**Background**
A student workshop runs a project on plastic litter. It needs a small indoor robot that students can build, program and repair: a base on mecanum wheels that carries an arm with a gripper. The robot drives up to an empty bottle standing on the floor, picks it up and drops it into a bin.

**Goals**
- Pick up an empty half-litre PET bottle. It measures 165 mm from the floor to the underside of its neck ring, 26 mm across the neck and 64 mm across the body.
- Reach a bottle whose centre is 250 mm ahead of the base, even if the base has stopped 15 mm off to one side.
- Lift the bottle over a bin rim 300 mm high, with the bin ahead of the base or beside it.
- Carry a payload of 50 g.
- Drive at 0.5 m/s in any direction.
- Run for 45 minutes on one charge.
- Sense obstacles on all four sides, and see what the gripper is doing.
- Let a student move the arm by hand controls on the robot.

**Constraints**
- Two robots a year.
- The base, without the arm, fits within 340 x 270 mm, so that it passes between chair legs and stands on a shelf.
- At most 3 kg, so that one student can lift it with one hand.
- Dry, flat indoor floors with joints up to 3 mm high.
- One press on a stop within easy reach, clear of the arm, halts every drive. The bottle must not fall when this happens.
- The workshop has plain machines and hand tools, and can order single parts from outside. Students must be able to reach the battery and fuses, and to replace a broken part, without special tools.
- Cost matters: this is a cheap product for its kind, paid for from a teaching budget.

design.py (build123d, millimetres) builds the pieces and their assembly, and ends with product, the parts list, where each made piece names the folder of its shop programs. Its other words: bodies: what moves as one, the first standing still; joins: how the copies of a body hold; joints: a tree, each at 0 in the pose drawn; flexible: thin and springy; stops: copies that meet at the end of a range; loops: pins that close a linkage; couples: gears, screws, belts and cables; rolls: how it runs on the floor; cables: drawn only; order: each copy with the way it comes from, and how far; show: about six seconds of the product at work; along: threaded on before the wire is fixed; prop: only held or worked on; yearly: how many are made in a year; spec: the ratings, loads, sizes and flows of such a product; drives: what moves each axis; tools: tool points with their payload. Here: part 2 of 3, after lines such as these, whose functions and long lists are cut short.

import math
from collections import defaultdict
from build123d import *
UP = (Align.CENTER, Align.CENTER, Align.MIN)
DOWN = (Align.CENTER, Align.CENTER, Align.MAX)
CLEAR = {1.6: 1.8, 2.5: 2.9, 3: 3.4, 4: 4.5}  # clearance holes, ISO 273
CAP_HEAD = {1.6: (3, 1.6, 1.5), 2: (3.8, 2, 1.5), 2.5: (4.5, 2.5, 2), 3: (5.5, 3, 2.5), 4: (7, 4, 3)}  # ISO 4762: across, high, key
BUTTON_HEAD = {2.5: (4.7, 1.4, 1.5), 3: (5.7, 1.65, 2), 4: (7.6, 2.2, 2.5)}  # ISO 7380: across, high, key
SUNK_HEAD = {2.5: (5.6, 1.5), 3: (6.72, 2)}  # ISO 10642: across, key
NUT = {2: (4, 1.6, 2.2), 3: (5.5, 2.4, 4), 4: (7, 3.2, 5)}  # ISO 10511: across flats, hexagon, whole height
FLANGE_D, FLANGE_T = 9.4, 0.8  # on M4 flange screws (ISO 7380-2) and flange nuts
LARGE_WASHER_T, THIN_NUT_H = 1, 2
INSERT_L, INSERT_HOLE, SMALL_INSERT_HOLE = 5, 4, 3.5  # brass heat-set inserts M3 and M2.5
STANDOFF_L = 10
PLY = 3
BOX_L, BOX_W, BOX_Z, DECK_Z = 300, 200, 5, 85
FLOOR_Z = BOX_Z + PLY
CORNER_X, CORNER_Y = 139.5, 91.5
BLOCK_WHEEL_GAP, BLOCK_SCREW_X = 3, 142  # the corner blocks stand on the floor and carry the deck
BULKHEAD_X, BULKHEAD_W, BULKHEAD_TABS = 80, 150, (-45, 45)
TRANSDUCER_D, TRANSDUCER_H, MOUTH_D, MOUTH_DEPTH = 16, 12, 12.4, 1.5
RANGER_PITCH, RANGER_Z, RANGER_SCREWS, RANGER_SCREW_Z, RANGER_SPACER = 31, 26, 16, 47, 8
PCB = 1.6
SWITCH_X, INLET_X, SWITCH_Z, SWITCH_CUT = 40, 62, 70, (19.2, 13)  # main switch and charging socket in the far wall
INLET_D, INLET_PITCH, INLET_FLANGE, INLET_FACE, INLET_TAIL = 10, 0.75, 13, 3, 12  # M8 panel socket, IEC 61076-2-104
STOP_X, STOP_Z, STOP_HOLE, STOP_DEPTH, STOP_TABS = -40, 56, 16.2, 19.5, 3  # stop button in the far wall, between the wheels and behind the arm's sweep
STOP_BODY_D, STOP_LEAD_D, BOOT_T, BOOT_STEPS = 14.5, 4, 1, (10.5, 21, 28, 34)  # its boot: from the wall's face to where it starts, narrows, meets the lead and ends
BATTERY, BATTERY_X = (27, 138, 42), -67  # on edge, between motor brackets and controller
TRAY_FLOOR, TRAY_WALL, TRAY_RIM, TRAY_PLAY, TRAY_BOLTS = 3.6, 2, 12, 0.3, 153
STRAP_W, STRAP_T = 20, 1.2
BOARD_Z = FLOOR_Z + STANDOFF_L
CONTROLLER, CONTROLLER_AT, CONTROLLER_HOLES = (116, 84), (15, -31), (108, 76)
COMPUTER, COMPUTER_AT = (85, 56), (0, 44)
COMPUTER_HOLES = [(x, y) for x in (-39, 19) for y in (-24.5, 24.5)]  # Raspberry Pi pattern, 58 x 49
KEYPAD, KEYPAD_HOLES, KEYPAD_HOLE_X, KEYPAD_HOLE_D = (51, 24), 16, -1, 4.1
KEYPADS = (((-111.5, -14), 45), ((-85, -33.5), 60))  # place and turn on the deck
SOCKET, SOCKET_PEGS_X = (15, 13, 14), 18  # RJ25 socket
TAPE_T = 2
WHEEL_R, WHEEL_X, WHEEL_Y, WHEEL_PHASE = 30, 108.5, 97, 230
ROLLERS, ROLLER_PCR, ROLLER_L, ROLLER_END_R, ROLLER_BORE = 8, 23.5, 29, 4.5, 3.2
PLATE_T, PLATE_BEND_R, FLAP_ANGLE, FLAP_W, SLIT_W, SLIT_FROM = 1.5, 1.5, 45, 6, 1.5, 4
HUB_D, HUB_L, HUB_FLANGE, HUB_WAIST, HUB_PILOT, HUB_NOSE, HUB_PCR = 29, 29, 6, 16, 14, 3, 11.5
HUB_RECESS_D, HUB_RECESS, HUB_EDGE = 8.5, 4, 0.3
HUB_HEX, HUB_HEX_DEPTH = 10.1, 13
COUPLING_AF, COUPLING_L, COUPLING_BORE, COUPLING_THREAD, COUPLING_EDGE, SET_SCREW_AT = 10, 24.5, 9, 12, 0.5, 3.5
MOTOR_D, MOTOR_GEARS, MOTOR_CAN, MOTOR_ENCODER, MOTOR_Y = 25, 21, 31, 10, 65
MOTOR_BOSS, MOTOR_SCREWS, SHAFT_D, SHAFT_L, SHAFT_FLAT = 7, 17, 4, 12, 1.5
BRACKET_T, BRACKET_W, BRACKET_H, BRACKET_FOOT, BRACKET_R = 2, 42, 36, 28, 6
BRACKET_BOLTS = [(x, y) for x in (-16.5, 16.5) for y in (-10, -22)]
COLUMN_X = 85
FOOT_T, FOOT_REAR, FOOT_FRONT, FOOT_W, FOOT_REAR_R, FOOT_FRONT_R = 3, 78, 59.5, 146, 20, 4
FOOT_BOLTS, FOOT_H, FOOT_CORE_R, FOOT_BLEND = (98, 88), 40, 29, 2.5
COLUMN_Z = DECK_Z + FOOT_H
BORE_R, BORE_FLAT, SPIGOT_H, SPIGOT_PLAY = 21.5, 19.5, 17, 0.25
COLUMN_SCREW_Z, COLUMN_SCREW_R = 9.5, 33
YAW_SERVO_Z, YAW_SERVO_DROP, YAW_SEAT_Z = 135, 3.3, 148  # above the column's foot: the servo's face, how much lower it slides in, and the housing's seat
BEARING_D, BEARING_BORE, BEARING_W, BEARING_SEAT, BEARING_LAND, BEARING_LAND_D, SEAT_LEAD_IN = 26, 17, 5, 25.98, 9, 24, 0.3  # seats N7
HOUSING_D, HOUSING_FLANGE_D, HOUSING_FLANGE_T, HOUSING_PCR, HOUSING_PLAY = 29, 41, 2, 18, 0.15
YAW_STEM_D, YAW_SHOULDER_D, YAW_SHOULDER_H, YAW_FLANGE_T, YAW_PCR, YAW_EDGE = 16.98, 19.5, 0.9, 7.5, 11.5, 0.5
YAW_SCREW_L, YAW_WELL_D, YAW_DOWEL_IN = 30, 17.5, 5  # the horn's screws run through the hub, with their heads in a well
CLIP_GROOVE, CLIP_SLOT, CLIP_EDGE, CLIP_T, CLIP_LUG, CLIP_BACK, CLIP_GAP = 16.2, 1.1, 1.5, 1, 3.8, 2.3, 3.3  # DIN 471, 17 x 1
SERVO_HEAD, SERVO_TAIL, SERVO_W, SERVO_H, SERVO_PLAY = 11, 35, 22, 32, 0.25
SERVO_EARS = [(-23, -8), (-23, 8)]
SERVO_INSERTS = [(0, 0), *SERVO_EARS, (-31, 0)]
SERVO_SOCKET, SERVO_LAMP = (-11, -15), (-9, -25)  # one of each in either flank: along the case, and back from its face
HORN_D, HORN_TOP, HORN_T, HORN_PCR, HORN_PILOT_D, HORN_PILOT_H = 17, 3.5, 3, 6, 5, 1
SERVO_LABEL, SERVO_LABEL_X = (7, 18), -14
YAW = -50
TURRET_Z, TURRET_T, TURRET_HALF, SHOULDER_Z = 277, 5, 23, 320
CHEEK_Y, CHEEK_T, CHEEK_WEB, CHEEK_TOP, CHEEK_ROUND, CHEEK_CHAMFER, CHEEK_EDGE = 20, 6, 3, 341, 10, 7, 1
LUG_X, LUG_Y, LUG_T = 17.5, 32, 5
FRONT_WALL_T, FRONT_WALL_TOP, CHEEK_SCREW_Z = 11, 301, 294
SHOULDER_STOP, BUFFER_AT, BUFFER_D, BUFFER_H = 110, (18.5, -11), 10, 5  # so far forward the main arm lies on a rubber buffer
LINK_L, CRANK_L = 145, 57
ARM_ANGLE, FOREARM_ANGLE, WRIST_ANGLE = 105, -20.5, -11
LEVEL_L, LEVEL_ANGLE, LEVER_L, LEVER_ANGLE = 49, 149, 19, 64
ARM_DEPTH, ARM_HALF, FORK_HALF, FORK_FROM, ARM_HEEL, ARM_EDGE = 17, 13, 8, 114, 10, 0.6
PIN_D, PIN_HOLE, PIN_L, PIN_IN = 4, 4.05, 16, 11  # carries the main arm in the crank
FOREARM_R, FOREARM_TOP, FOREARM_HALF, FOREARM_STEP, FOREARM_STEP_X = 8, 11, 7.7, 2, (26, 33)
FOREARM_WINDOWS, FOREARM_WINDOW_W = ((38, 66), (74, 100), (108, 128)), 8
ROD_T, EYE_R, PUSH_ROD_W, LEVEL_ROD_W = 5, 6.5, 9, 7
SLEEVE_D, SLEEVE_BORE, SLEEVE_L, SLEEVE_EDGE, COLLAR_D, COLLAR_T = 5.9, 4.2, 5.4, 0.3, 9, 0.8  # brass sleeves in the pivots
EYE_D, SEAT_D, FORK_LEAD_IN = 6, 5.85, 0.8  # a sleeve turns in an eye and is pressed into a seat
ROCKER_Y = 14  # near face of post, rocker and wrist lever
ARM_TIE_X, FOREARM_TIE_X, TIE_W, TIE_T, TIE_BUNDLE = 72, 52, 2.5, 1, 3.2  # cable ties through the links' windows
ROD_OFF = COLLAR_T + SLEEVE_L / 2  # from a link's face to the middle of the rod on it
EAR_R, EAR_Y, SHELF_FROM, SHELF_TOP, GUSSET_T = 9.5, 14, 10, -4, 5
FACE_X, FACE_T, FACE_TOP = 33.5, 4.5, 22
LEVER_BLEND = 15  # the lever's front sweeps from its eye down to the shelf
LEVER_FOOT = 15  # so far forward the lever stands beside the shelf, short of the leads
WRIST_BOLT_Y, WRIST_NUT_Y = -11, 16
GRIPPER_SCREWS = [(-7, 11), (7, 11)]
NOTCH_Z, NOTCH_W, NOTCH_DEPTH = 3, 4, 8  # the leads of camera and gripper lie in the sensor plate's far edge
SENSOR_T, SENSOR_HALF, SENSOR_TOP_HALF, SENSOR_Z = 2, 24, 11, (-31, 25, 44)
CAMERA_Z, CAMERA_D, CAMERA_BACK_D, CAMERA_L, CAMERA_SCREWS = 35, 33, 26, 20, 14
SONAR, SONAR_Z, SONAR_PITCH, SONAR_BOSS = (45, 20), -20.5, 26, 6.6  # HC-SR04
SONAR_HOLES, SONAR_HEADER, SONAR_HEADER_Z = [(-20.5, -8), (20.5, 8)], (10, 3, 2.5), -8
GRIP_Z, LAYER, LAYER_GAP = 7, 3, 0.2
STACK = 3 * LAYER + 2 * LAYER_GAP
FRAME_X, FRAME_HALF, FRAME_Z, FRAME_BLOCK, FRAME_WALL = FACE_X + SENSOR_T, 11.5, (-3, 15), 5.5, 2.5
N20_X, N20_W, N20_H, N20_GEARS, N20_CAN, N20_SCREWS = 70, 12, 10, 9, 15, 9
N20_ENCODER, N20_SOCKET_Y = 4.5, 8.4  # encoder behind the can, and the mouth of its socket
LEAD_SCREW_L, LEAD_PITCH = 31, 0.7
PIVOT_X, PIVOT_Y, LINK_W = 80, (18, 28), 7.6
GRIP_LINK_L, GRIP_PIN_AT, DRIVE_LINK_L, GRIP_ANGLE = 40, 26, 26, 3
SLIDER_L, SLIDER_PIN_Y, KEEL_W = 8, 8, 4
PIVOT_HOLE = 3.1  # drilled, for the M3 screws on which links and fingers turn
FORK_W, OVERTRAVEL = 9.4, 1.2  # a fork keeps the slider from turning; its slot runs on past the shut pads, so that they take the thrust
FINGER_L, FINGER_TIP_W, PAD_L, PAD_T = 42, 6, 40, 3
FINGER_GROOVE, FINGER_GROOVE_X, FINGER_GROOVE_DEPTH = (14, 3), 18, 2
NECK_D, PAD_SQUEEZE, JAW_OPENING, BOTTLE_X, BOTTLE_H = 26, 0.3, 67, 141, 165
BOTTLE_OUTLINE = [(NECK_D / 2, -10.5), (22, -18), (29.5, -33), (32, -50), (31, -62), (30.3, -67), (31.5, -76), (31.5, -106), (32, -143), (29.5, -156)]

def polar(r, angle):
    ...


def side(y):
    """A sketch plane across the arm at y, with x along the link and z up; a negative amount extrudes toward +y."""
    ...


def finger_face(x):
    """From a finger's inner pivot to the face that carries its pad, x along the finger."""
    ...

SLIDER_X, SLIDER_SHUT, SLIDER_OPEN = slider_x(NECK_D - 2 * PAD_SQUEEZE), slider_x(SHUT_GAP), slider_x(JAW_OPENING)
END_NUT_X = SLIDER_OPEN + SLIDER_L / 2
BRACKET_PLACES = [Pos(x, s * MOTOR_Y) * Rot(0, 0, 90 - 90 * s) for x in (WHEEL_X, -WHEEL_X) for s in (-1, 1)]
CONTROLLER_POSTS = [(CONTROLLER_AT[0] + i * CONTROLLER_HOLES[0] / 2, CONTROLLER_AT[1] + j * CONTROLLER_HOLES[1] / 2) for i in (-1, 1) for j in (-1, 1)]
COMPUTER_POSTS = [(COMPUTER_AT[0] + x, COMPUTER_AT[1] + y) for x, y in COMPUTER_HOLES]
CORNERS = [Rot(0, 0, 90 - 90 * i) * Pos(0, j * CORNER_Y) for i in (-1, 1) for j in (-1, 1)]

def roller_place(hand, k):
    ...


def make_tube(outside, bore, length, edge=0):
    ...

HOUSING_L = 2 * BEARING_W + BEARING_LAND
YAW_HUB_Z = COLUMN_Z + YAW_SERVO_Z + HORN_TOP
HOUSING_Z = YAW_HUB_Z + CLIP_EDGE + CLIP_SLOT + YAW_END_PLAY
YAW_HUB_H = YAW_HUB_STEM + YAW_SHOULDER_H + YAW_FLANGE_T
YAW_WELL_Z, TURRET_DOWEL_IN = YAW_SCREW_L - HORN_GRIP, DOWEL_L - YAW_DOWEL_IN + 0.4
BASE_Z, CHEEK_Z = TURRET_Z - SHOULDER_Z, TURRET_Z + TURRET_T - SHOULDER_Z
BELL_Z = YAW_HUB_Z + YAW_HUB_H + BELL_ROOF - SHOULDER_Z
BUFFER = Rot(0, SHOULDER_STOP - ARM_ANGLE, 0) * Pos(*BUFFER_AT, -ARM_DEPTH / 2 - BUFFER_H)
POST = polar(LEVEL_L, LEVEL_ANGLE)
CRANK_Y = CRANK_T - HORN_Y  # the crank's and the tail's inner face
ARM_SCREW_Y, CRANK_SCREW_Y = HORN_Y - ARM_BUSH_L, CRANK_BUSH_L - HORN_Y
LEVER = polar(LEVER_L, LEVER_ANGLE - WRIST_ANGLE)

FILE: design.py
def make_wrist():
    far, eye_r, blend_z = ROCKER_Y + ROD_T, EYE_R + 1, SHELF_TOP + LEVER_BLEND
    blend_x = LEVER[0] + math.sqrt((eye_r + LEVER_BLEND) ** 2 - (LEVER[1] - blend_z) ** 2)
    with BuildPart() as wrist:
        with BuildSketch(side(-EAR_Y)):
            Circle(EAR_R)
            with Locations((0, -EAR_R)):
                Rectangle(FACE_X, EAR_R + SHELF_TOP, align=(Align.MIN, Align.MIN))
            with Locations((FACE_X, -EAR_R)):
                Rectangle(FACE_T, EAR_R + FACE_TOP, align=(Align.MAX, Align.MIN))
            fillet(vertices().sort_by_distance((EAR_R, SHELF_TOP))[0], 1.5)
        extrude(amount=-2 * EAR_Y)
        with BuildSketch(side(EAR_Y)):  # web that carries the hand's moment from the shelf into the far ear
            Rectangle(blend_x, 2 * EAR_R, align=(Align.MIN, Align.CENTER))
            with Locations((blend_x, blend_z)):
                Circle(LEVER_BLEND, mode=Mode.SUBTRACT)
        extrude(amount=EAR_Y - FORK_HALF)
        with BuildSketch(side(ROCKER_Y)):  # lever for the upper levelling rod
            Polygon((0, -EAR_R), (LEVER_FOOT, -EAR_R), (LEVER_FOOT, blend_z), (blend_x, blend_z), LEVER, align=None)
            with Locations((blend_x, blend_z)):
                Circle(LEVER_BLEND, mode=Mode.SUBTRACT)
            Circle(EAR_R)
            with Locations(Rot(0, 0, LEVER_ANGLE - WRIST_ANGLE)):
                Rectangle(LEVER_L, 9, align=(Align.MIN, Align.CENTER))
            with Locations(LEVER):
                Circle(eye_r)
                Circle(SEAT_D / 2, mode=Mode.SUBTRACT)
        extrude(amount=-ROD_T)
        with BuildSketch():  # fork, with a lead-in at its mouth
            Rectangle(2 * SHELF_FROM, 2 * FORK_HALF)
            with Locations((-EAR_R, 0)):
                Trapezoid(2 * (FORK_HALF + FORK_LEAD_IN), 3 * FORK_LEAD_IN, 70, rotation=-90, align=(Align.CENTER, Align.MIN))
        extrude(amount=1.5 * EAR_R, both=True, mode=Mode.SUBTRACT)
        with BuildSketch(Plane.XZ):
            Polygon((SHELF_FROM + 4, SHELF_TOP), (FACE_X - FACE_T, SHELF_TOP), (FACE_X - FACE_T, SHELF_TOP + 14), align=None)
        extrude(amount=GUSSET_T / 2, both=True)
        with Locations(side(-EAR_Y)):
            CounterBoreHole(SEAT_D / 2, 4, EAR_Y + WRIST_BOLT_Y)
        with BuildSketch(side(far)):  # the nut's pocket
            RegularPolygon(NUT[4][0] / 2 + 0.2, 6, major_radius=False)
        extrude(amount=far - WRIST_NUT_Y, mode=Mode.SUBTRACT)
        with BuildSketch(Plane.YZ.offset(FACE_X)):
            with Locations(*GRIPPER_SCREWS):
                Circle(CLEAR[3] / 2)
        extrude(amount=-FACE_T, mode=Mode.SUBTRACT)
    return wrist.part


def make_sensor_plate():
    bottom, shoulder, top = SENSOR_Z
    bosses = [(y, SONAR_Z + z) for y, z in SONAR_HOLES]
    with BuildPart() as plate:
        with BuildSketch(Plane.YZ.offset(FACE_X)):
            Polygon((-SENSOR_HALF, bottom), (SENSOR_HALF, bottom), (SENSOR_HALF, shoulder), (SENSOR_TOP_HALF, top), (-SENSOR_TOP_HALF, top), (-SENSOR_HALF, shoulder), align=None)
            fillet(vertices(), 2)
            with Locations((-SONAR_PITCH / 2, SONAR_Z), (SONAR_PITCH / 2, SONAR_Z)):
                Circle(TRANSDUCER_D / 2 + 0.25, mode=Mode.SUBTRACT)
            with Locations(*GRIPPER_SCREWS):
                Circle(CLEAR[3] / 2, mode=Mode.SUBTRACT)
            with Locations((-CAMERA_SCREWS / 2, CAMERA_Z), (CAMERA_SCREWS / 2, CAMERA_Z)):
                Circle(CLEAR[2.5] / 2, mode=Mode.SUBTRACT)
            with Locations((SENSOR_HALF, NOTCH_Z)):  # open to the edge, so that the leads go in with their plugs on
                SlotOverall(2 * NOTCH_DEPTH, NOTCH_W, mode=Mode.SUBTRACT)
        extrude(amount=SENSOR_T)
        with BuildSketch(Plane.YZ.offset(FACE_X)):  # bosses for the ranger
            with Locations(*bosses):
                Circle(2.5)
        extrude(amount=-SONAR_BOSS)
        with Locations(Plane.YZ.offset(FACE_X - SONAR_BOSS)):
            with Locations(*bosses):
                Cylinder(0.9, SONAR_BOSS + SENSOR_T, align=UP, mode=Mode.SUBTRACT)
    return plate.part


def make_gripper_frame():
    bottom, top = FRAME_Z
    front, cradle = N20_X + FRAME_WALL, GRIP_Z - N20_H / 2 - 0.2
    with BuildPart() as frame:
        with BuildSketch(Plane.XY.offset(bottom)):
            with Locations((FRAME_X, 0)):
                Rectangle(front - FRAME_X, 2 * FRAME_HALF, align=(Align.MIN, Align.CENTER))
        extrude(amount=top - bottom)
        with BuildSketch(Plane.XY.offset(GRIP_Z)):  # wings that carry the links
            Polygon((N20_X - 12, FRAME_HALF - 1), (front, FRAME_HALF - 1), (PIVOT_X, PIVOT_Y[0] - LINK_W / 2), (PIVOT_X, PIVOT_Y[1] + LINK_W / 2), (PIVOT_X - 3, PIVOT_Y[1] + LINK_W / 2), align=None)
            with Locations((PIVOT_X, sum(PIVOT_Y) / 2)):
                SlotCenterToCenter(PIVOT_Y[1] - PIVOT_Y[0], LINK_W, rotation=90)
            with Locations(*[(PIVOT_X, y) for y in PIVOT_Y]):
                Circle(PIVOT_HOLE / 2, mode=Mode.SUBTRACT)
            mirror(about=Plane.XZ)
        extrude(amount=LAYER / 2, both=True)
        with BuildSketch(Plane.XY.offset(GRIP_Z)):  # and their ribs
            Polygon((N20_X - 12, FRAME_HALF - 1), (front, FRAME_HALF - 1), (PIVOT_X - 5, PIVOT_Y[0]), (PIVOT_X - 5, PIVOT_Y[1] + 1), align=None)
            mirror(about=Plane.XZ)
        extrude(amount=STACK / 2, both=True)
        with BuildSketch(Plane.XY.offset(bottom)):  # fork that keeps the slider from turning
            with Locations((front, 0)):
                Rectangle(END_NUT_X - front, FORK_W, align=(Align.MIN, Align.CENTER))
            with Locations((SLIDER_SHUT - OVERTRAVEL - SLIDER_L / 2, 0)):
                Rectangle(LEAD_SCREW_L, KEEL_W + 0.5, align=(Align.MIN, Align.CENTER), mode=Mode.SUBTRACT)
        extrude(amount=GRIP_Z - STACK / 2 - 0.3 - bottom)
        with Locations((FRAME_X + FRAME_BLOCK, 0, cradle)):  # the motor drops in from above
            Box(N20_X - FRAME_X - FRAME_BLOCK, N20_W + 0.5, top, align=(Align.MIN, Align.CENTER, Align.MIN), mode=Mode.SUBTRACT)
            Box(N20_ENCODER + 0.5, N20_SOCKET_Y + 0.4, top, align=Align.MIN, mode=Mode.SUBTRACT)  # way of its socket
        with Locations((FRAME_X + FRAME_BLOCK, 0, GRIP_Z)):  # side windows
            Box(N20_CAN + 2, 3 * FRAME_HALF, 8, align=(Align.MIN, Align.CENTER, Align.CENTER), mode=Mode.SUBTRACT)
        with BuildSketch(Plane.YZ.offset(N20_X)):  # face of an N20 gearmotor
            with Locations((0, (GRIP_Z + top) / 2)):
                SlotCenterToCenter(top - GRIP_Z, 4.4, rotation=90)
            with Locations((-N20_SCREWS / 2, GRIP_Z), (N20_SCREWS / 2, GRIP_Z)):
                Circle(CLEAR[1.6] / 2)
        extrude(amount=FRAME_WALL, mode=Mode.SUBTRACT)
        with BuildSketch(Plane.YZ.offset(FRAME_X)):
            with Locations(*GRIPPER_SCREWS):
                Circle(INSERT_HOLE / 2)
        extrude(amount=FRAME_BLOCK + 1, mode=Mode.SUBTRACT)
    return frame.part


def make_slider():
    with BuildPart() as slider:
        with BuildSketch():
            Rectangle(SLIDER_L, 2 * SLIDER_PIN_Y)
            with GridLocations(0, 2 * SLIDER_PIN_Y, 1, 2):
                Circle(SLIDER_L / 2)
                Circle(PIVOT_HOLE / 2, mode=Mode.SUBTRACT)
        extrude(amount=STACK / 2, both=True)
        with GridLocations(0, 4 * SLIDER_PIN_Y - LINK_W - 0.6, 1, 2):  # forks for the drive links
            Box(2 * SLIDER_L, 2 * SLIDER_PIN_Y, LAYER + 3 * LAYER_GAP, mode=Mode.SUBTRACT)
        with Locations((-SLIDER_L / 2, 0, 0)):  # room for the heads of the motor's screws
            Box(2, 2 * SLIDER_PIN_Y, LAYER + 3 * LAYER_GAP, mode=Mode.SUBTRACT)
        Box(SLIDER_L, KEEL_W, GRIP_Z - FRAME_Z[0] - 1, align=DOWN)  # keel
        with Locations(Plane.YZ.offset(SLIDER_L / 2)):
            CounterBoreHole(CLEAR[4] / 2, 5 / 2, 6)
    return slider.part


def make_grip_link(length, pins):
    with BuildPart() as link:
        with BuildSketch():
            with Locations((length / 2, 0)):
                SlotCenterToCenter(length, LINK_W)
        extrude(amount=LAYER)
        with Locations(*[(x, 0) for x in pins]):
            Hole(PIVOT_HOLE / 2)
    return link.part


def make_inner_link():
    return make_grip_link(GRIP_LINK_L, (0, GRIP_PIN_AT, GRIP_LINK_L))


def make_outer_link():
    return make_grip_link(GRIP_LINK_L, (0, GRIP_LINK_L))


def make_drive_link():
    return make_grip_link(DRIVE_LINK_L, (0, DRIVE_LINK_L))


def make_finger():
    """About its inner pivot, with the pad toward -y; turned over, it serves the other side."""
    span, root = PIVOT_Y[1] - PIVOT_Y[0], LINK_W / 2 + 0.7
    heel, tip = -finger_face(root), -finger_face(FINGER_L)
    with BuildPart() as finger:
        with BuildSketch():
            Polygon((root, heel), (FINGER_L, tip), (FINGER_L, tip + FINGER_TIP_W), (FINGER_L - 11, tip + FINGER_TIP_W),
                    (FINGER_L - 13, span - 3), (root + 5, span - 1), (root, span + 2), align=None)
        extrude(amount=STACK / 2, both=True)
        with BuildSketch():  # heel between the links
            with Locations((0, span / 2)):
                SlotCenterToCenter(span, LINK_W, rotation=90)
            Polygon((0, -LINK_W / 2), (root, heel), (root, span + 2), (0, span + LINK_W / 2), align=None)
            with Locations((0, 0), (0, span)):
                Circle(PIVOT_HOLE / 2, mode=Mode.SUBTRACT)
        extrude(amount=LAYER / 2, both=True)
        with BuildSketch(side(span - FINGER_GROOVE_DEPTH - 2)):  # groove along its back
            with Locations((FINGER_GROOVE_X, 0)):
                SlotOverall(*FINGER_GROOVE)
        extrude(amount=-span, mode=Mode.SUBTRACT)
    return finger.part


def make_pad():
    with BuildPart() as pad:
        with BuildSketch():
            RectangleRounded(PAD_L, STACK, 0.5)
        extrude(amount=PAD_T)
    return pad.part


# ======== Boards


def make_controller_board():
    with BuildPart() as board:
        with BuildSketch():
            RectangleRounded(*CONTROLLER, 3)
        extrude(amount=PCB)
        with GridLocations(*CONTROLLER_HOLES, 2, 2):
            Hole(2.7 / 2)
    return board.part


def make_keypad_board():
    with BuildPart() as board:
        with BuildSketch():
            RectangleRounded(*KEYPAD, 3)
        extrude(amount=PCB)
        with Locations((KEYPAD_HOLE_X, -KEYPAD_HOLES / 2), (KEYPAD_HOLE_X, KEYPAD_HOLES / 2)):
            Hole(KEYPAD_HOLE_D / 2)
        with Locations((SOCKET_PEGS_X, -6), (SOCKET_PEGS_X, 6)):  # pegs of the RJ25 socket
            Hole(2.3 / 2)
    return board.part


def make_board_tape():
    with BuildPart() as tape:
        with BuildSketch():
            RectangleRounded(KEYPAD[0] - 1, KEYPAD[1] - 1, 3)
            with Locations((16, 0)):  # room for the socket's pins
                RectangleRounded(14, 17, 1, mode=Mode.SUBTRACT)
            with Locations((KEYPAD_HOLE_X, -KEYPAD_HOLES / 2), (KEYPAD_HOLE_X, KEYPAD_HOLES / 2)):
                Circle(KEYPAD_HOLE_D / 2, mode=Mode.SUBTRACT)
        extrude(amount=TAPE_T)
    return tape.part


# ======== Bought units


def make_wheel_motor():
    with BuildPart() as motor:
        Cylinder(MOTOR_D / 2, MOTOR_GEARS, align=DOWN)
        Cylinder(MOTOR_D / 2 - 0.3, MOTOR_GEARS + MOTOR_CAN, align=DOWN)
        with Locations((0, 0, -MOTOR_GEARS - MOTOR_CAN)):  # encoder: board, magnet and socket
            Cylinder(MOTOR_D / 2 - 5, MOTOR_ENCODER, align=DOWN)
            with Locations((0, 0, -2)):
                Cylinder(MOTOR_D / 2 - 0.5, PCB, align=DOWN)
                with Locations((0, MOTOR_D / 2 - 3, 0)):
                    Box(14, 6, 6, align=DOWN)
        Cylinder(MOTOR_BOSS / 2, 2.5, align=UP)
        Cylinder(SHAFT_D / 2 + 0.02, 12, mode=Mode.SUBTRACT)
        with GridLocations(MOTOR_SCREWS, 0, 2, 1):
            Cylinder(3 / 2, 6, align=DOWN, mode=Mode.SUBTRACT)
    return motor.part


def make_wheel_motor_shaft():
    with BuildPart() as shaft:
        with Locations((0, 0, SHAFT_L)):
            Cylinder(SHAFT_D / 2, SHAFT_L + 5.8, align=DOWN)
        with Locations((0, SHAFT_FLAT, 4)):
            Box(SHAFT_D, SHAFT_D, SHAFT_L, align=(Align.CENTER, Align.MIN, Align.MIN), mode=Mode.SUBTRACT)
    return shaft.part


def make_servo():
    with BuildPart() as case:
        with Locations(((SERVO_HEAD - SERVO_TAIL) / 2, 0, 0)):
            Box(SERVO_HEAD + SERVO_TAIL, SERVO_W, SERVO_H, align=DOWN)
            chamfer(case.edges(), 0.8)
            with Locations((0, 0, -8), (0, 0, 5 - SERVO_H)):  # seams of the three-part case
                Box(SERVO_HEAD + SERVO_TAIL, SERVO_W, 0.4, mode=Mode.SUBTRACT)
                Box(SERVO_HEAD + SERVO_TAIL - 1.6, SERVO_W - 1.6, 0.4)
        Hole(3.05, 5)
        with Locations(*SERVO_EARS):
            Hole(3 / 2, 6)
        with Locations(*[(x, y, -SERVO_H) for x, y in SERVO_INSERTS]):
            Cylinder(INSERT_HOLE / 2, INSERT_L + 1.5, align=UP, mode=Mode.SUBTRACT)
        with Locations(*[(SERVO_SOCKET[0], s * SERVO_W / 2, SERVO_SOCKET[1]) for s in (-1, 1)]):  # bus in and bus out
            Box(4, 4, 7, mode=Mode.SUBTRACT)
        with Locations(*[(SERVO_LAMP[0], s * SERVO_W / 2, SERVO_LAMP[1]) for s in (-1, 1)]):  # lamp windows
            Box(12, 1, 3, mode=Mode.SUBTRACT)
        with Locations((SERVO_LABEL_X, 0, -SERVO_H)):  # recess for the label
            Box(*SERVO_LABEL, 0.3, align=UP, mode=Mode.SUBTRACT)
    return case.part


def make_servo_horn():
    with BuildPart() as horn:
        with Locations((0, 0, HORN_TOP)):
            Cylinder(3, HORN_TOP + 4.8, align=DOWN)
            Cylinder(HORN_D / 2, HORN_T, align=DOWN)
            Cylinder(HORN_PILOT_D / 2, HORN_PILOT_H, align=UP)
        with PolarLocations(HORN_PCR, 4, 45):
            Hole(2.5 / 2)
    return horn.part


def make_gripper_motor():
    with BuildPart() as motor:
        Box(N20_W, N20_H, N20_GEARS, align=DOWN)
        with Locations((0, 0, -N20_GEARS / 2 - 0.3)):  # open gear train between two plates
            Box(N20_W, N20_H, N20_GEARS - 3.4, mode=Mode.SUBTRACT)
            Cylinder(3.4, N20_GEARS - 3.4)
            with GridLocations(N20_W - 2.2, N20_H - 2.2, 2, 2):
                Cylinder(0.9, N20_GEARS - 3.4)
        with BuildSketch(Plane.XY.offset(-N20_GEARS)):
            Circle(N20_W / 2)
            Rectangle(2 * N20_W, N20_H, mode=Mode.INTERSECT)
        extrude(amount=-N20_CAN)
        with Locations((0, 0, -N20_GEARS - N20_CAN)):  # encoder: magnet, board and six-pin socket
            Cylinder(3.8, N20_ENCODER, align=DOWN)
            with Locations((N20_SOCKET_Y, 0, -0.4)):
                Box(N20_SOCKET_Y + N20_W / 2, N20_H, 1, align=(Align.MAX, Align.CENTER, Align.MAX))
                Box(4.2, 8, 3.9, align=(Align.MAX, Align.CENTER, Align.MAX))
        Hole(1.53, 4)
        with GridLocations(N20_SCREWS, 0, 2, 1):
            Hole(1.6 / 2, 3)
    return motor.part


def make_lead_screw():
    with BuildPart() as screw:
        with Locations((0, 0, 0.2)):
            Cylinder(4 / 2, LEAD_SCREW_L - 0.2, align=UP)
            Cylinder(3 / 2, 4, align=DOWN)
    return screw.part


def transducers(pitch):
    with BuildPart() as pair:
        with GridLocations(pitch, 0, 2, 1):
            Cylinder(TRANSDUCER_D / 2, TRANSDUCER_H, align=UP)
            with Locations((0, 0, TRANSDUCER_H)):
                Hole(MOUTH_D / 2, MOUTH_DEPTH)
    return pair.part


def make_gauze():
    with BuildPart() as gauze:
        with Locations((0, 0, TRANSDUCER_H - MOUTH_DEPTH)):
            Cylinder(MOUTH_D / 2, 0.8, align=UP)
    return gauze.part


def make_ranger():
    rise = RANGER_SCREW_Z - RANGER_Z
    with BuildPart() as ranger:
        with BuildSketch():
            RectangleRounded(56, 20, 3)
            with Locations((0, rise / 2)):
                RectangleRounded(26, rise + 10, 3)
            with Locations((-RANGER_SCREWS / 2, rise), (RANGER_SCREWS / 2, rise)):
                Circle(CLEAR[4] / 2, mode=Mode.SUBTRACT)
        extrude(amount=-PCB)
        add(transducers(RANGER_PITCH))
        with Locations((0, 8, -PCB)):
            Box(10, 8, 6, align=DOWN)
    return ranger.part


def make_wrist_ranger():
    with BuildPart() as ranger:
        with BuildSketch():
            Rectangle(*SONAR)
            with Locations(*SONAR_HOLES):
                Circle(1.2, mode=Mode.SUBTRACT)
        extrude(amount=-PCB)
        add(transducers(SONAR_PITCH))
        with Locations((0, SONAR_HEADER_Z, -PCB)):  # angled header, plugged from below
            Box(*SONAR_HEADER, align=DOWN)
    return ranger.part


def make_camera():
    with BuildPart() as camera:
        with BuildSketch(Plane.XZ):
            with BuildLine():
                Polyline((0, CAMERA_L - 2), (0, 0), (CAMERA_BACK_D / 2, 0))
                ThreePointArc((CAMERA_BACK_D / 2, 0), (CAMERA_D / 2 - 1.3, 7), (CAMERA_D / 2 - 0.5, CAMERA_L - 4))
                Polyline((CAMERA_D / 2 - 0.5, CAMERA_L - 4), (CAMERA_D / 2, CAMERA_L - 3.5), (CAMERA_D / 2, CAMERA_L - 1), (CAMERA_D / 2 - 1, CAMERA_L),
                         (CAMERA_D / 2 - 3, CAMERA_L), (CAMERA_D / 2 - 4, CAMERA_L - 2), (10, CAMERA_L - 2), (9, CAMERA_L - 4))
                RadiusArc((9, CAMERA_L - 4), (0, CAMERA_L - 2), -22)
            make_face()
        revolve(axis=Axis.Z)
        with GridLocations(CAMERA_SCREWS, 0, 2, 1):
            Cylinder(2.5 / 2, 7, align=UP, mode=Mode.SUBTRACT)
    return camera.part


def make_computer():
    with BuildPart() as computer:
        with BuildSketch():
            RectangleRounded(*COMPUTER, 3)
        extrude(amount=PCB)
        with Locations(*COMPUTER_HOLES):
            Hole(2.7 / 2)
        with Locations((0, 0, PCB)):
            with Locations((36, 1), (36, 19)):
                Box(17, 14, 15.5, align=UP)  # USB
            with Locations((34, -17.5)):
                Box(21, 16, 13.5, align=UP)  # network
            with Locations((-10, 24.5)):
                Box(51, 5, 8.5, align=UP)  # pin header
            with Locations((-12, 3)):
                Box(15, 15, 7, align=UP)  # processor with its sink
            with Locations((-32, -26)):
                Box(8, 6, 3, align=UP)  # supply
    return computer.part


def make_battery():
    with BuildPart() as battery:
        Box(*BATTERY, align=UP)
        fillet(battery.edges().filter_by(Axis.Y), 2)
    return battery.part


def make_battery_strap():
    high = TRAY_FLOOR + BATTERY[2] - STRAP_T - 0.2
    with BuildPart() as strap:
        with BuildSketch(Plane.XZ):
            with Locations((0, STRAP_T + 0.2 + high / 2)):
                RectangleRounded(BATTERY[0] + 2 * STRAP_T, high + 2 * STRAP_T, STRAP_T)
                Rectangle(BATTERY[0], high, mode=Mode.SUBTRACT)
        extrude(amount=STRAP_W / 2, both=True)
    return strap.part


def make_main_switch():
    with BuildPart() as switch:
        Box(21, 15, 2, align=UP)
        Box(SWITCH_CUT[0] - 0.2, SWITCH_CUT[1] - 0.2, 12, align=DOWN)
        with BuildSketch(Plane.XZ):  # snap wedges and the rocker
            for s in (-1, 1):
                Polygon((s * 9, -PLY), (s * 10.2, -PLY), (s * 9, -9), align=None)
            Polygon((-8, 1), (8, 1), (8, 5), (0, 2.5), (-8, 2.2), align=None)
        extrude(amount=5, both=True)
        with Locations((0, 0, -12), (7, 0, -12)):
            Box(0.8, 4.8, 6, align=DOWN)
    return switch.part


def make_stop_button():
    with BuildPart() as button:
        with Locations((0, 0, 9)):
            Cylinder(15, 12, align=UP)
        fillet(button.edges().group_by(Axis.Z)[-1], 6)
        fillet(button.edges().group_by(Axis.Z)[0], 1.5)
        Cylinder(6.5, 9, align=UP)
        Cylinder(10, 4, align=UP)
        Cylinder(8, 10, align=DOWN)
        Cylinder(STOP_BODY_D / 2, STOP_DEPTH - 4, align=DOWN)
        with GridLocations(2 * STOP_TABS, 2 * STOP_TABS, 2, 2):
            Box(0.5, 2.8, STOP_DEPTH, align=DOWN)
    return button.part


def make_stop_button_boot():
    """Shrunk over the button's tags and onto the lead's sheath: it insulates the one and grips the other."""
    inside = [(d / 2, -z) for d, z in zip((STOP_BODY_D, STOP_BODY_D, STOP_LEAD_D, STOP_LEAD_D), BOOT_STEPS)]
    with BuildPart() as boot:
        with BuildSketch(Plane.XZ):
            Polygon(*inside, *[(r + BOOT_T, z) for r, z in reversed(inside)], align=None)
        revolve(axis=Axis.Z)
    return boot.part


def make_stop_button_nut():
    with BuildPart() as nut:
        Cylinder(10, 4, align=DOWN)
        with PolarLocations(10, 12):
            Hole(1)
        Hole(8)
    return nut.part


def make_charging_socket():  # keyed, with sunk contacts and potted leads; it takes the M8 plug of the robot's own charger and no other
    with BuildPart() as socket:
        Cylinder(INLET_FLANGE / 2, INLET_FACE, align=UP)
        chamfer(socket.edges().group_by(Axis.Z)[-1], 0.4)
        Cylinder(INLET_D / 2, INLET_TAIL, align=DOWN)
        with BuildSketch(Plane.XY.offset(INLET_FACE)):  # room for the plug's nut, its key and its three pins
            Circle(8 / 2)
            Circle(5.4 / 2, mode=Mode.SUBTRACT)
            with Locations((0, 5.4 / 2)):
                Rectangle(0.9, 0.7)
            with PolarLocations(1.7, 3, 30):
                Circle(1 / 2)
        extrude(amount=-7, mode=Mode.SUBTRACT)
    return socket.part


def make_charging_socket_nut():
    with BuildPart() as nut:
        with BuildSketch():
            RegularPolygon(12 / 2, 6, major_radius=False, rotation=30)
        extrude(amount=2.5)
        Hole(INLET_D / 2)
    return nut.part


def make_cable_tie(rail, low, high, leads):
    """Drawn tight round a link's far rail, which ends at y = 0, and the leads that lie on it."""
    half = leads * TIE_BUNDLE / 2
    with BuildPart() as tie:
        with BuildSketch(Plane.YZ):
            bundle = Polygon((-rail, low), (0, low), (TIE_BUNDLE, -half), (TIE_BUNDLE, half), (0, high), (-rail, high), align=None)
            offset(amount=TIE_T)
            add(bundle, mode=Mode.SUBTRACT)
        extrude(amount=TIE_W / 2, both=True)
        with Locations((0, -rail, 0)):
            Box(4.7, 3.6, 5, align=(Align.CENTER, Align.MAX, Align.CENTER))
    return tie.part


def make_arm_tie():
    return make_cable_tie(ARM_HALF - FORK_HALF, -ARM_DEPTH / 2, ARM_DEPTH / 2, 3)


def make_forearm_tie():
    top = FOREARM_TOP - (FOREARM_TOP - FOREARM_R) * (FOREARM_TIE_X - TIE_W / 2) / LINK_L
    return make_cable_tie(FOREARM_HALF + FOREARM_STEP / 2 - FOREARM_WINDOW_W / 2, -FOREARM_R, top, 2)


def make_bundle_tie(bundle):
    """Drawn tight round leads that run along z."""
    with BuildPart() as tie:
        Cylinder(bundle / 2 + TIE_T, TIE_W)
        with Locations((bundle / 2, 0, 0)):
            Box(3.6, 5, 4.7, align=(Align.MIN, Align.CENTER, Align.CENTER))
        Hole(bundle / 2)
    return tie.part


def make_buffer():
    with BuildPart() as buffer:
        Cone(0.42 * BUFFER_D, BUFFER_D / 2, BUFFER_H, align=DOWN)
    return buffer.part


def make_socket():
    with BuildPart() as socket:
        Box(*SOCKET, align=UP)
        with Locations((SOCKET[0] / 2, 0, SOCKET[2] / 2)):
            Box(22, 9.8, 7, mode=Mode.SUBTRACT)  # mouth for a 6P6C plug
            Box(22, 4, 6, align=UP, mode=Mode.SUBTRACT)
    return socket.part


def bottle_body(wall):
    """The bottle's outside, or the room that lies a wall's thickness within it."""
    outline = [(r - wall, z) for r, z in BOTTLE_OUTLINE]
    heel, neck = wall - BOTTLE_H, 11 if wall else NECK_D / 2
    with BuildPart() as body:
        with BuildSketch(Plane.XZ):
            with BuildLine():
                Spline(*outline, (23 - wall, heel))
                Polyline((23 - wall, heel), (0, heel), (0, 17), (neck, 17), (neck, -8), outline[0])
            make_face()
        revolve(axis=Axis.Z)
        with BuildSketch(Plane.XY.offset(-BOTTLE_H - 1)):  # five valleys between the feet
            Circle(6 + wall)
        extrude(amount=6 + wall, mode=Mode.SUBTRACT)
        with PolarLocations(5, 5, 10):
            with Locations(Location((0, 0, -BOTTLE_H - 1.5), (0, 76, 0))):
                Cone(3 + wall, 10 + wall, 40, align=UP, mode=Mode.SUBTRACT)
    return body.part


def make_bottle():
    """PET drinks bottle; z = 0 is the underside of its neck ring."""
    outside, room = bottle_body(0), bottle_body(0.5)
    with BuildPart() as bottle:
        add(outside)
        Cylinder(16.5, 1.3, align=UP)
        add(room, mode=Mode.SUBTRACT)
    return bottle.part


def make_bottle_cap():
    with BuildPart() as cap:
        Cylinder(15, 17, align=UP)
        fillet(cap.edges().group_by(Axis.Z)[-1], 2)
        with Locations((0, 0, 4)):  # groove above the tamper ring
            Cylinder(15, 1, align=UP, mode=Mode.SUBTRACT)
            Cylinder(14.3, 1, align=UP)
        Cylinder(NECK_D / 2, 15.5, align=UP, mode=Mode.SUBTRACT)
    return cap.part


# ======== Standard parts


def make_cap_screw(d, length):
    across, high, key = CAP_HEAD[d]
    with BuildPart() as screw:
        Cylinder(across / 2, high, align=UP)
        Cylinder(d / 2, length, align=DOWN)
        with BuildSketch(Plane.XY.offset(high)):
            RegularPolygon(key / 2, 6, major_radius=False)
        extrude(amount=-0.55 * high, mode=Mode.SUBTRACT)
    return screw.part


def make_button_screw(d, length):
    across, high, key = BUTTON_HEAD[d]
    with BuildPart() as screw:
        with BuildSketch(Plane.XZ):
            with BuildLine():
                Polyline((0.7 * key, high), (0, high), (0, -length), (d / 2, -length), (d / 2, 0), (across / 2, 0), (across / 2, 0.15 * high))
                RadiusArc((across / 2, 0.15 * high), (0.7 * key, high), -0.6 * across)
            make_face()
        revolve(axis=Axis.Z)
        with BuildSketch(Plane.XY.offset(high)):
            RegularPolygon(key / 2, 6, major_radius=False)
        extrude(amount=-0.6 * high, mode=Mode.SUBTRACT)
    return screw.part


def make_flange_screw(length):
    head = make_button_screw(4, length)
    with BuildPart() as screw:
        add(head)
        Cylinder(FLANGE_D / 2, FLANGE_T, align=UP)
    return screw.part


def make_sunk_screw(d, length):
    across, key = SUNK_HEAD[d]
    with BuildPart() as screw:
        Cone(d / 2, across / 2, (across - d) / 2, align=DOWN)
        Cylinder(d / 2, length, align=DOWN)
        with BuildSketch():
            RegularPolygon(key / 2, 6, major_radius=False)
        extrude(amount=-0.35 * d, mode=Mode.SUBTRACT)
    return screw.part


def make_tapping_screw():
    with BuildPart() as screw:
        Cylinder(2.1, 1.8, align=UP)
        fillet(screw.edges().group_by(Axis.Z)[-1], 0.7)
        Cylinder(1.1, 6.5, align=DOWN)
        chamfer(screw.edges().group_by(Axis.Z)[0], 0.9)
    return screw.part


def make_set_screw(length):
    with BuildPart() as screw:
        Cylinder(3 / 2, length, align=DOWN)
        with BuildSketch():
            RegularPolygon(0.75, 6, major_radius=False)
        extrude(amount=-1.2, mode=Mode.SUBTRACT)
    return screw.part


def make_lock_nut(d):
    flats, hexagon, high = NUT[d]
    with BuildPart() as nut:
        with BuildSketch():
            RegularPolygon(flats / 2, 6, major_radius=False)
        extrude(amount=hexagon)
        Cylinder(0.47 * flats, high, align=UP)
        chamfer(nut.edges().group_by(Axis.Z)[-1], 0.07 * flats)
        Hole(d / 2)
    return nut.part


def make_flange_nut():
    hexagon = make_lock_nut(4)
    with BuildPart() as nut:
        Cylinder(FLANGE_D / 2, FLANGE_T, align=UP)
        with Locations((0, 0, FLANGE_T)):
            add(hexagon)
        Hole(4 / 2)
    return nut.part


def make_thin_nut():
    with BuildPart() as nut:
        with BuildSketch():
            RegularPolygon(NUT[4][0] / 2, 6, major_radius=False)
        extrude(amount=THIN_NUT_H)
        Hole(4 / 2)
    return nut.part


def make_insert(d, length):
    with BuildPart() as insert:
        Cylinder((d + 1) / 2, length, align=DOWN)
        Hole(d / 2)
    return insert.part


def make_standoff():
    with BuildPart() as standoff:
        with BuildSketch():
            RegularPolygon(5 / 2, 6, major_radius=False)
        extrude(amount=STANDOFF_L)
        Hole(2.5 / 2)
    return standoff.part


def make_pin(d, length):
    with BuildPart() as pin:
        Cylinder(d / 2, length, align=UP)
        chamfer(pin.edges().filter_by(GeomType.CIRCLE), d / 10)
    return pin.part


def make_circlip():
    inner, lug_x = CLIP_GROOVE / 2, CLIP_GAP
    with BuildPart() as clip:
        with BuildSketch():
            with Locations((0, 0.2 * CLIP_BACK)):
                Circle(inner + 0.8 * CLIP_BACK)
            Rectangle(3 * CLIP_GAP, inner + CLIP_LUG, align=(Align.CENTER, Align.MAX))
            Circle(inner + CLIP_LUG, mode=Mode.INTERSECT)
            Circle(inner, mode=Mode.SUBTRACT)
            Rectangle(CLIP_GAP, 2 * inner, align=(Align.CENTER, Align.MAX), mode=Mode.SUBTRACT)
            with Locations((-lug_x, -inner - 1.5), (lug_x, -inner - 1.5)):  # for the pliers
                Circle(0.85, mode=Mode.SUBTRACT)
        extrude(amount=CLIP_T)
    return clip.part


def make_inner_ring():
    return make_tube(19.9, BEARING_BORE, BEARING_W)


def make_outer_ring():
    return make_tube(BEARING_D, 20.1, BEARING_W, 0.3)

# ======== Where each copy stands, what it moves with, and when it goes in

places, place_of, bodies, joins, joints, loops = defaultdict(list), {}, defaultdict(list, frame=[]), [], [], []
OVER = Rot(180, 0, 0)
TO_NEAR, TO_FAR = Rot(90, 0, 0), Rot(-90, 0, 0)  # z toward -y and toward +y
AHEAD = Plane.YZ.location  # z toward +x, y up


def put(piece, at, body="frame"):
    """Adds a copy and gives its name."""
    places[piece].append(at)
    name = f"{piece}-{len(places[piece])}"
    place_of[name] = at
    bodies[body].append(name)
    return name


def point(at, *local):
    return [round(v, 4) for v in (at * Pos(*local)).position] if local else [round(v, 4) for v in at.position]


def way(at, *local):
    return [round(v, 6) for v in (at * Pos(*local)).position - at.position]


def lay(name, direction, travel=40):
    return [{"put": name if isinstance(name, list) else [name], "from": list(direction), "travel": travel}]


def along(names, sign=1, travel=25):
    """Steps that bring each copy in along its own z axis; those that come the same way share a step."""
    steps = defaultdict(list)
    for name in names:
        steps[tuple(round(v, 4) + 0 for v in way(place_of[name], 0, 0, sign))].append(name)
    return [{"put": some, "from": way(place_of[some[0]], 0, 0, sign), "travel": travel} for some in steps.values()]


def group(name, steps, direction, travel=60):
    return [{"group": name, "steps": steps}, {"put": ["@" + name], "from": list(direction), "travel": travel}]


def first(*names):
    return [{"put": list(names)}]


def hinge(name, on, moves, at, axis, **more):
    joints.append({"name": name, "type": "hinge", "on": on, "moves": moves, "at": point(at), "axis": way(at, *axis), **more})


def loop(a, b, at, axis):
    loops.append({"between": [a, b], "at": point(at), "axis": way(at, *axis)})


def set_inserts(host, spots, body="frame", piece="Insert M3"):
    names = [put(piece, at, body) for at in spots]
    joins.extend([name, host, "press"] for name in names)
    return names


def mount_servo(at, on, moves, horn_turn):
    """A servo with its horn and the brass inserts in its back; horn_turn sets the horn's holes to its link."""
    return [put("Servo", at, on), put("Servo horn", at * Rot(0, 0, horn_turn), moves), *[put("Servo insert", at * Pos(x, y, -SERVO_H) * OVER, on) for x, y in SERVO_INSERTS]]


def mount_ranger(piece, at, pitch, body="frame"):
    """A ranger comes with a black gauze in each of its two mouths."""
    return [put(piece, at, body), *[put(f"{piece} gauze", at * Pos(s * pitch / 2, 0, 0), body) for s in (-1, 1)]]


def round_horn(piece, at, body):
    """A copy at each of a horn's four tapped holes."""
    return [put(piece, at * Pos(polar(HORN_PCR, 45 + 90 * k)), body) for k in range(4)]


def bolt_floor(piece, spots):
    """Countersunk screws up through the floor."""
    return along([put(piece, at * Pos(0, 0, BOX_Z) * OVER) for at in spots])


def bolt_pivots(*pivots):
    """The gripper's pivots: screws from below, with lock nuts on top that stay a hair slack, so that the links turn."""
    screws = [put("Button screw M3x16", at * OVER * Pos(0, 0, STACK / 2), body) for at, body in pivots]
    nuts = [put("Lock nut M3", at * Pos(0, 0, STACK / 2), body) for at, body in pivots]
    return along(screws, travel=20) + along(nuts, travel=12)


# ---- Floor with motors, battery and boards
floor = put("Floor", Pos(0, 0, BOX_Z))
order = first(floor)
WHEELS = ("front right", "front left", "rear right", "rear left")
drives, wheel_order, tyres, motor_at = [], [], [], {}
for label, seat in zip(WHEELS, BRACKET_PLACES):
    body, outward = f"{label} wheel", way(seat, 0, 1, 0)
    hand = 1 if seat.position.X * seat.position.Y > 0 else -1  # seen from above, the rollers form an X
    face = motor_at[label] = seat * Pos(0, 0, WHEEL_R) * TO_FAR * Rot(0, 0, 180)
    axle = face * Rot(0, 0, WHEEL_PHASE)
    centre = axle * Pos(0, 0, WHEEL_Y - MOTOR_Y)
    collar = centre * Pos(0, 0, HUB_HEX_DEPTH - HUB_L / 2 - PLATE_T - COUPLING_L)
    bracket, motor, shaft = put("Motor bracket", seat * Pos(0, 0, FLOOR_Z)), put("Wheel motor", face), put("Wheel motor shaft", axle, body)
    coupling = put("Coupling", collar, body)
    order += group(f"{label} drive", first(bracket) + lay([motor, shaft], way(face, 0, 0, -1), 20)
                   + along([put("Button screw M3x6", face * Pos(s * MOTOR_SCREWS / 2, 0, BRACKET_T)) for s in (-1, 1)])  # with thread lock
                   + lay(coupling, outward, 15)
                   + along([put("Set screw, thread lock", collar * Pos(0, SHAFT_FLAT + 4, SET_SCREW_AT) * TO_FAR, body)], travel=8), (0, 0, 1))
    order += bolt_floor("Countersunk screw M3x10", [seat * Pos(x, y) for x, y in BRACKET_BOLTS])
    order += along([put("Lock nut M3", seat * Pos(x, y, FLOOR_Z + BRACKET_T)) for x, y in BRACKET_BOLTS], travel=6)
    wheel, rollers = put("Left mecanum wheel" if hand > 0 else "Right mecanum wheel", centre, body), []
    hinge(body, "frame", body, centre, (0, 0, outward[1]))
    for k in range(ROLLERS):
        pin, name = centre * roller_place(hand, k), f"{label} roller {k + 1}"
        rollers.append(put("Roller", pin, name))
        hinge(name, body, name, pin, (0, 0, 1))
    wheel_order += lay([wheel, *rollers], outward, 60)
    wheel_order += along([put("Wheel screw, thread lock", centre * Pos(0, 0, HUB_L / 2 + HUB_NOSE - HUB_RECESS), body)], travel=30)
    tyres.append([body, *rollers])
    drives.append({"joint": body, "by": [motor, shaft], "rated": 0.15, "peak": 0.5, "speed": 1980})

TRAY = Pos(BATTERY_X, 0, FLOOR_Z)
tray, battery, strap = put("Battery tray", TRAY), put("Battery", TRAY * Pos(0, 0, TRAY_FLOOR)), put("Battery strap", TRAY)
order += lay(tray, (0, 0, 1)) + bolt_floor("Countersunk screw M3x12", [Pos(BATTERY_X, s * TRAY_BOLTS / 2) for s in (-1, 1)])
order += along([put("Lock nut M3", TRAY * Pos(0, s * TRAY_BOLTS / 2, TRAY_FLOOR)) for s in (-1, 1)], travel=10)
posts = CONTROLLER_POSTS + COMPUTER_POSTS
order += along([put("Standoff", Pos(x, y, FLOOR_Z)) for x, y in posts]) + bolt_floor("Countersunk screw M2.5x8", [Pos(x, y) for x, y in posts])
order += along([put("Controller board", Pos(*CONTROLLER_AT, BOARD_Z)), put("Computer", Pos(*COMPUTER_AT, BOARD_Z))])
order += along([put("Button screw M2.5x6", Pos(x, y, BOARD_Z + PCB)) for x, y in posts])
bulkhead = put("Bulkhead", Pos(BULKHEAD_X, 0, 0) * AHEAD)
order += lay(bulkhead, (0, 0, 1))
joins.append([bulkhead, floor, "glue"])
joins += [[strap, battery, "tie"], [strap, tray, "tie"]]

# ---- Walls, each with its ranger
walls, ranger_at = {}, {}
for label, piece, angle, half in (("front", "End wall", 0, BOX_L / 2), ("rear", "End wall", 180, BOX_L / 2), ("near", "Near wall", 270, BOX_W / 2), ("far", "Far wall", 90, BOX_W / 2)):
    at = Rot(0, 0, angle) * Pos(half - PLY, 0, 0) * AHEAD
    walls[label], ranger_at[label] = put(piece, at), at * Pos(0, RANGER_Z, -RANGER_SPACER)
    spots = [at * Pos(s * RANGER_SCREWS / 2, RANGER_SCREW_Z, 0) for s in (-1, 1)]
    steps = first(walls[label]) + along([put("Button screw M4x20", spot * Pos(0, 0, PLY)) for spot in spots])
    steps += along([put("Ranger spacer", spot * OVER) for spot in spots]) + along(mount_ranger("Ranger", ranger_at[label], RANGER_PITCH), -1)
    steps += along([put("Lock nut M4", spot * OVER * Pos(0, 0, RANGER_SPACER + PCB)) for spot in spots])
    if label == "far":
        INLET, STOP = at * Pos(-INLET_X, SWITCH_Z, PLY), at * Pos(-STOP_X, STOP_Z, PLY)
        switch, button, boot = put("Main switch", at * Pos(-SWITCH_X, SWITCH_Z, PLY)), put("Stop button", STOP), put("Stop button boot", STOP)
        steps += along([switch, put("Charging socket", INLET), button], travel=40)
        steps += along([put("Charging socket nut", INLET * OVER * Pos(0, 0, PLY))]) + along([put("Stop button nut", STOP * Pos(0, 0, -PLY))], -1) + along([boot], -1)
        joins += [[switch, walls[label], "snap"], [boot, button, "press"]]
    order += group(f"{label} wall", steps, way(at, 0, 0, 1))
    joins.append([walls[label], floor, "glue"])
joins += [[walls[a], walls[b], "glue"] for a in ("near", "far") for b in ("front", "rear")]
for k, at in enumerate(CORNERS):
    block, (x, y, _) = put("Corner block", at), point(at, CORNER_X, 0, 0)
    inserts = set_inserts(block, [at * Pos(CORNER_X, 0, DECK_Z - PLY), at * Pos(BLOCK_SCREW_X, 0, FLOOR_Z) * OVER])
    order += group(f"corner {k + 1}", first(block) + along(inserts), (0, 0, 1), 80)
    joins += [[block, walls["front" if x > 0 else "rear"], "glue"], [block, walls["far" if y > 0 else "near"], "glue"]]
order += bolt_floor("Countersunk screw M3x8", [at * Pos(BLOCK_SCREW_X, 0) for at in CORNERS])
order += wheel_order + lay(battery, (0, 0, 1), 80) + [{"put": [strap], "in_place": "tied"}]

# ---- Deck with foot and keypads; column and arm are built on it before it goes on the box
FOOT, COLUMN = Pos(COLUMN_X, 0, DECK_Z), Pos(COLUMN_X, 0, COLUMN_Z)
deck, doubler, foot = put("Deck", Pos(0, 0, DECK_Z - PLY)), put("Doubler", FOOT * Pos(0, 0, -2 * PLY)), put("Foot", FOOT)
joins.append([doubler, deck, "glue"])
radial = [COLUMN * Rot(0, 0, 90 * k) * Pos(0, 0, COLUMN_SCREW_Z) * Rot(0, 90, 0) for k in range(4)]
spots = [FOOT * Pos(i * FOOT_BOLTS[0] / 2, j * FOOT_BOLTS[1] / 2, 0) for i in (-1, 1) for j in (-1, 1)]
on_deck = first(deck) + lay(doubler, (0, 0, -1)) + lay(foot, (0, 0, 1)) + along(set_inserts(foot, [at * Pos(0, 0, BORE_R - 0.15) for at in radial]), travel=10)  # the column bears on them
on_deck += along([put("Flange screw M4x20", at * Pos(0, 0, FOOT_T)) for at in spots]) + along([put("Flange lock nut M4", at * OVER * Pos(0, 0, 2 * PLY)) for at in spots])
socket_at = []
for k, (spot, angle) in enumerate(KEYPADS):
    at = Pos(*spot, DECK_Z) * Rot(0, 0, angle)
    socket_at.append(at * Pos((KEYPAD[0] - SOCKET[0]) / 2, 0, TAPE_T + PCB))
    tape, board, socket = put("Board tape", at), put("Keypad board", at * Pos(0, 0, TAPE_T)), put("RJ25 socket", socket_at[-1])
    joins.append([socket, board, "solder"])
    joins += [[tape, deck, "glue"], [board, tape, "glue"]]
    on_deck += group(f"keypad {k + 1}", first(board) + lay(socket, (0, 0, 1)) + lay(tape, (0, 0, -1)), (0, 0, 1))

# ---- Column with the yaw bearing and its servo
TURRET = Pos(COLUMN_X, 0, SHOULDER_Z) * Rot(0, 0, YAW)
YAW_SERVO, YAW_SEAT, HOUSING = COLUMN * Pos(0, 0, YAW_SERVO_Z), COLUMN * Pos(0, 0, YAW_SEAT_Z), Pos(COLUMN_X, 0, HOUSING_Z)
YAW_HUB = TURRET * Pos(0, 0, YAW_HUB_Z - SHOULDER_Z)
column, yaw_servo, housing = put("Column", COLUMN), mount_servo(YAW_SERVO, "frame", "turret", YAW), put("Yaw housing", HOUSING)
yaw_hub, base = put("Yaw hub", YAW_HUB, "turret"), put("Turret base", TURRET, "turret")
bearing = first(housing)
for z, way_in in ((0, (0, 0, -1)), (HOUSING_L - BEARING_W, (0, 0, 1))):
    rings = [put("Yaw bearing outer ring", HOUSING * Pos(0, 0, z)), put("Yaw bearing inner ring", HOUSING * Pos(0, 0, z), "turret")]
    joins += [[rings[0], housing, "press"], [rings[1], yaw_hub, "glue"]]  # the hub slides in by hand, with retaining compound
    bearing += lay(rings, way_in, 15)
dowel = put("Dowel", YAW_HUB * Pos(YAW_PCR, 0, YAW_HUB_H - YAW_DOWEL_IN), "turret")
joins.append([dowel, yaw_hub, "glue"])
bearing += group("yaw hub", first(yaw_hub) + along([dowel], travel=10), (0, 0, 1), 30)
circlip = put("Circlip", YAW_HUB * Pos(0, 0, CLIP_EDGE), "turret")
bearing += lay(circlip, (0, 0, -1), 15)
joins.append([circlip, yaw_hub, "snap"])
spots = [YAW_SEAT * Pos(polar(HOUSING_PCR, 45 + 90 * k)) for k in range(4)]
steps = first(column) + along(set_inserts(column, spots, piece="Insert M2.5"), travel=10)
# The servo slides in with both leads plugged; its two screws catch it on the pocket's floor, lift it, and stay slack
steps += [{"put": yaw_servo, "path": [[0, 0, -YAW_SERVO_DROP], [-50, 0, 0]]}] + along([put("Button screw M3x18", YAW_SEAT * Pos(ear)) for ear in SERVO_EARS])
steps += group("yaw bearing", bearing, (0, 0, 1), 30) + along([put("Button screw M2.5x6", at * Pos(0, 0, HOUSING_FLANGE_T)) for at in spots])
# Screwed to the hub, the servo hangs true; only then is its tail shimmed and screwed fast, so that nothing strains its shaft
steps += along(round_horn("Cap screw M2.5x30", YAW_HUB * Pos(0, 0, YAW_WELL_Z), "turret"), travel=35) + lay(put("Servo shim", YAW_SERVO), (-1, 0, 0), 20)
ends = [TURRET * Pos(LUG_X, s * CHEEK_Y, CHEEK_SCREW_Z - SHOULDER_Z) * Rot(-90 * s, 0, 0) for s in (1, -1)]
buffer, post_sleeve = put("Buffer", TURRET * BUFFER * OVER, "turret"), put("Short sleeve", TURRET * Pos(POST[0], ROCKER_Y, POST[1]) * TO_NEAR, "turret")
joins.append([buffer, base, "glue"])
joins.append([post_sleeve, base, "press"])
steps += group("turret base", first(base) + along(set_inserts(base, ends, "turret"), travel=10) + along([post_sleeve], travel=8) + along([buffer], -1, 10), (0, 0, 1), 30)
steps += along([put("Button screw M3x10", TURRET * Pos(*polar(YAW_PCR, 45 + 90 * k), BELL_Z), "turret") for k in range(4)])
on_deck += group("column", steps, (0, 0, 1)) + along([put("Button screw M3x16", at * Pos(0, 0, COLUMN_SCREW_R)) for at in radial])


# ---- Arm
def link_at(pivot, angle):
    return pivot * Rot(0, -angle, 0)


def reach(pivot, length, angle):
    x, z = polar(length, angle)
    return pivot * Pos(x, 0, z)


def press_sleeve(piece, link, body, pivot, face, toward):
    """A sleeve whose collar lies on its link's face at y = face, with the journal toward +y (1) or -y (-1)."""
    sleeve = put(piece, pivot * Pos(0, face, 0) * Rot(-90 * toward, 0, 0), body)
    joins.append([sleeve, link, "press"])
    return along([sleeve], travel=35)


def hang_rod(piece, body, start, angle, face, toward, thick, way_in, *pivots):
    """A rod that goes sideways onto its two sleeves, and is kept there by a flange screw and a flange nut at each.
    A pivot: its place, the link's body, whether the screw's head lies on the link, and whether on a large washer."""
    rod = put(piece, link_at(start, angle) * Pos(0, face + toward * ROD_OFF, 0), body)
    steps = [{"put": [rod], "path": [way(TURRET, 0, toward * (SLEEVE_L + 1), 0), [50 * v for v in way_in]]}]
    for at, link, head_on_link, washer in pivots:
        spot = at * Pos(0, face, 0) * Rot(-90 * toward, 0, 0)
        back, out = spot * OVER * Pos(0, 0, thick), spot * Pos(0, 0, COLLAR_T + SLEEVE_L)
        if washer:
            steps += along([put("Large washer M4", back, link)], travel=10)
            back *= Pos(0, 0, LARGE_WASHER_T)
        head, nut = (back, out) if head_on_link else (out, back)
        steps += along([put("Flange screw M4x20", head, link)], travel=22)
        steps.append({"put": [put("Flange lock nut M4", nut, link)], "path": [way(nut, 0, 0, 9), [30 * v for v in way_in]]})
    return steps


ELBOW = reach(TURRET, LINK_L, ARM_ANGLE)
WRIST_PIVOT = reach(ELBOW, LINK_L, FOREARM_ANGLE)
CRANK_PIN, TAIL_PIN = (reach(at, -CRANK_L, FOREARM_ANGLE) for at in (TURRET, ELBOW))
POST_PIN, ROCKER_REAR = (reach(at, LEVEL_L, LEVEL_ANGLE) for at in (TURRET, ELBOW))
ROCKER_FRONT, LEVER_PIN = (reach(at, LEVER_L, LEVER_ANGLE) for at in (ELBOW, WRIST_PIVOT))
ARM, CRANK, FOREARM, WRIST = link_at(TURRET, ARM_ANGLE), link_at(TURRET, FOREARM_ANGLE + 180), link_at(ELBOW, FOREARM_ANGLE), link_at(WRIST_PIVOT, WRIST_ANGLE)
FAR, NEAR, FORWARD, ABOVE = way(TURRET, 0, 1, 0), way(TURRET, 0, -1, 0), way(WRIST, 1, 0, 0), way(WRIST, 0, 0, 1)

main_arm, crank, pin = put("Main arm", ARM, "main arm"), put("Crank", CRANK, "crank"), put("Shoulder pin", ARM * Pos(0, PIN_IN - ARM_HALF, 0) * TO_NEAR, "main arm")
joins.append([pin, main_arm, "glue"])
arm_servo, servo_at, cheek_order = {}, {}, {}
for s, piece, link, body, angle, end in ((1, "Far cheek", main_arm, "main arm", ARM_ANGLE, ends[0]), (-1, "Near cheek", crank, "crank", FOREARM_ANGLE, ends[1])):
    at = servo_at[body] = TURRET * Pos(0, s * (CHEEK_Y + CHEEK_WEB), 0) * Rot(90 * s, 0, 0) * Rot(0, 0, 90 * s)
    arm_servo[body] = mount_servo(at, "turret", body, s * (angle - 90))
    steps = first(put(piece, TURRET, "turret")) + lay(arm_servo[body], way(at, 0, 0, -1), 20)
    steps += along([put("Button screw M3x8", at * Pos(x, y, CHEEK_WEB), "turret") for x, y in SERVO_EARS])
    # The horn's screws clamp brass, not plastic, and the four bushes key the link; the screws hold them true while their glue sets
    bushes = round_horn("Arm bush" if s > 0 else "Crank bush", place_of[arm_servo[body][1]] * Pos(0, 0, HORN_TOP), body)
    joins += [[bush, link, "glue"] for bush in bushes]
    fitting = along(bushes, -1, 20)
    if s < 0:
        fitting += press_sleeve("Crank sleeve", crank, body, CRANK_PIN, CRANK_Y, 1)
    steps += group(body, first(link) + fitting, way(at, 0, 0, 1), 10)
    if s > 0:
        steps += along(round_horn("Cap screw M2.5x20", ARM * Pos(0, ARM_SCREW_Y, 0) * TO_NEAR, body), travel=40) + along([pin])
    else:
        steps += along(round_horn("Cap screw M2.5x6", CRANK * Pos(0, CRANK_SCREW_Y, 0) * TO_FAR, body))
    lugs = [TURRET * Pos(x, s * LUG_Y, BASE_Z) for x in (-LUG_X, LUG_X)]
    steps = group(f"{body} drive", steps, (0, 0, 1) if s > 0 else NEAR, 70) + along([put("Cheek screw", end * Pos(0, 0, CHEEK_WEB), "turret")])
    steps += along([put("Button screw M3x16", lug * Pos(0, 0, TURRET_T + LUG_T), "turret") for lug in lugs])
    cheek_order[body] = steps + along([put("Lock nut M3", lug * OVER, "turret") for lug in lugs], travel=8)
on_deck += cheek_order["main arm"]

forearm, rocker = put("Forearm", FOREARM, "forearm"), put("Rocker", ELBOW, "rocker")
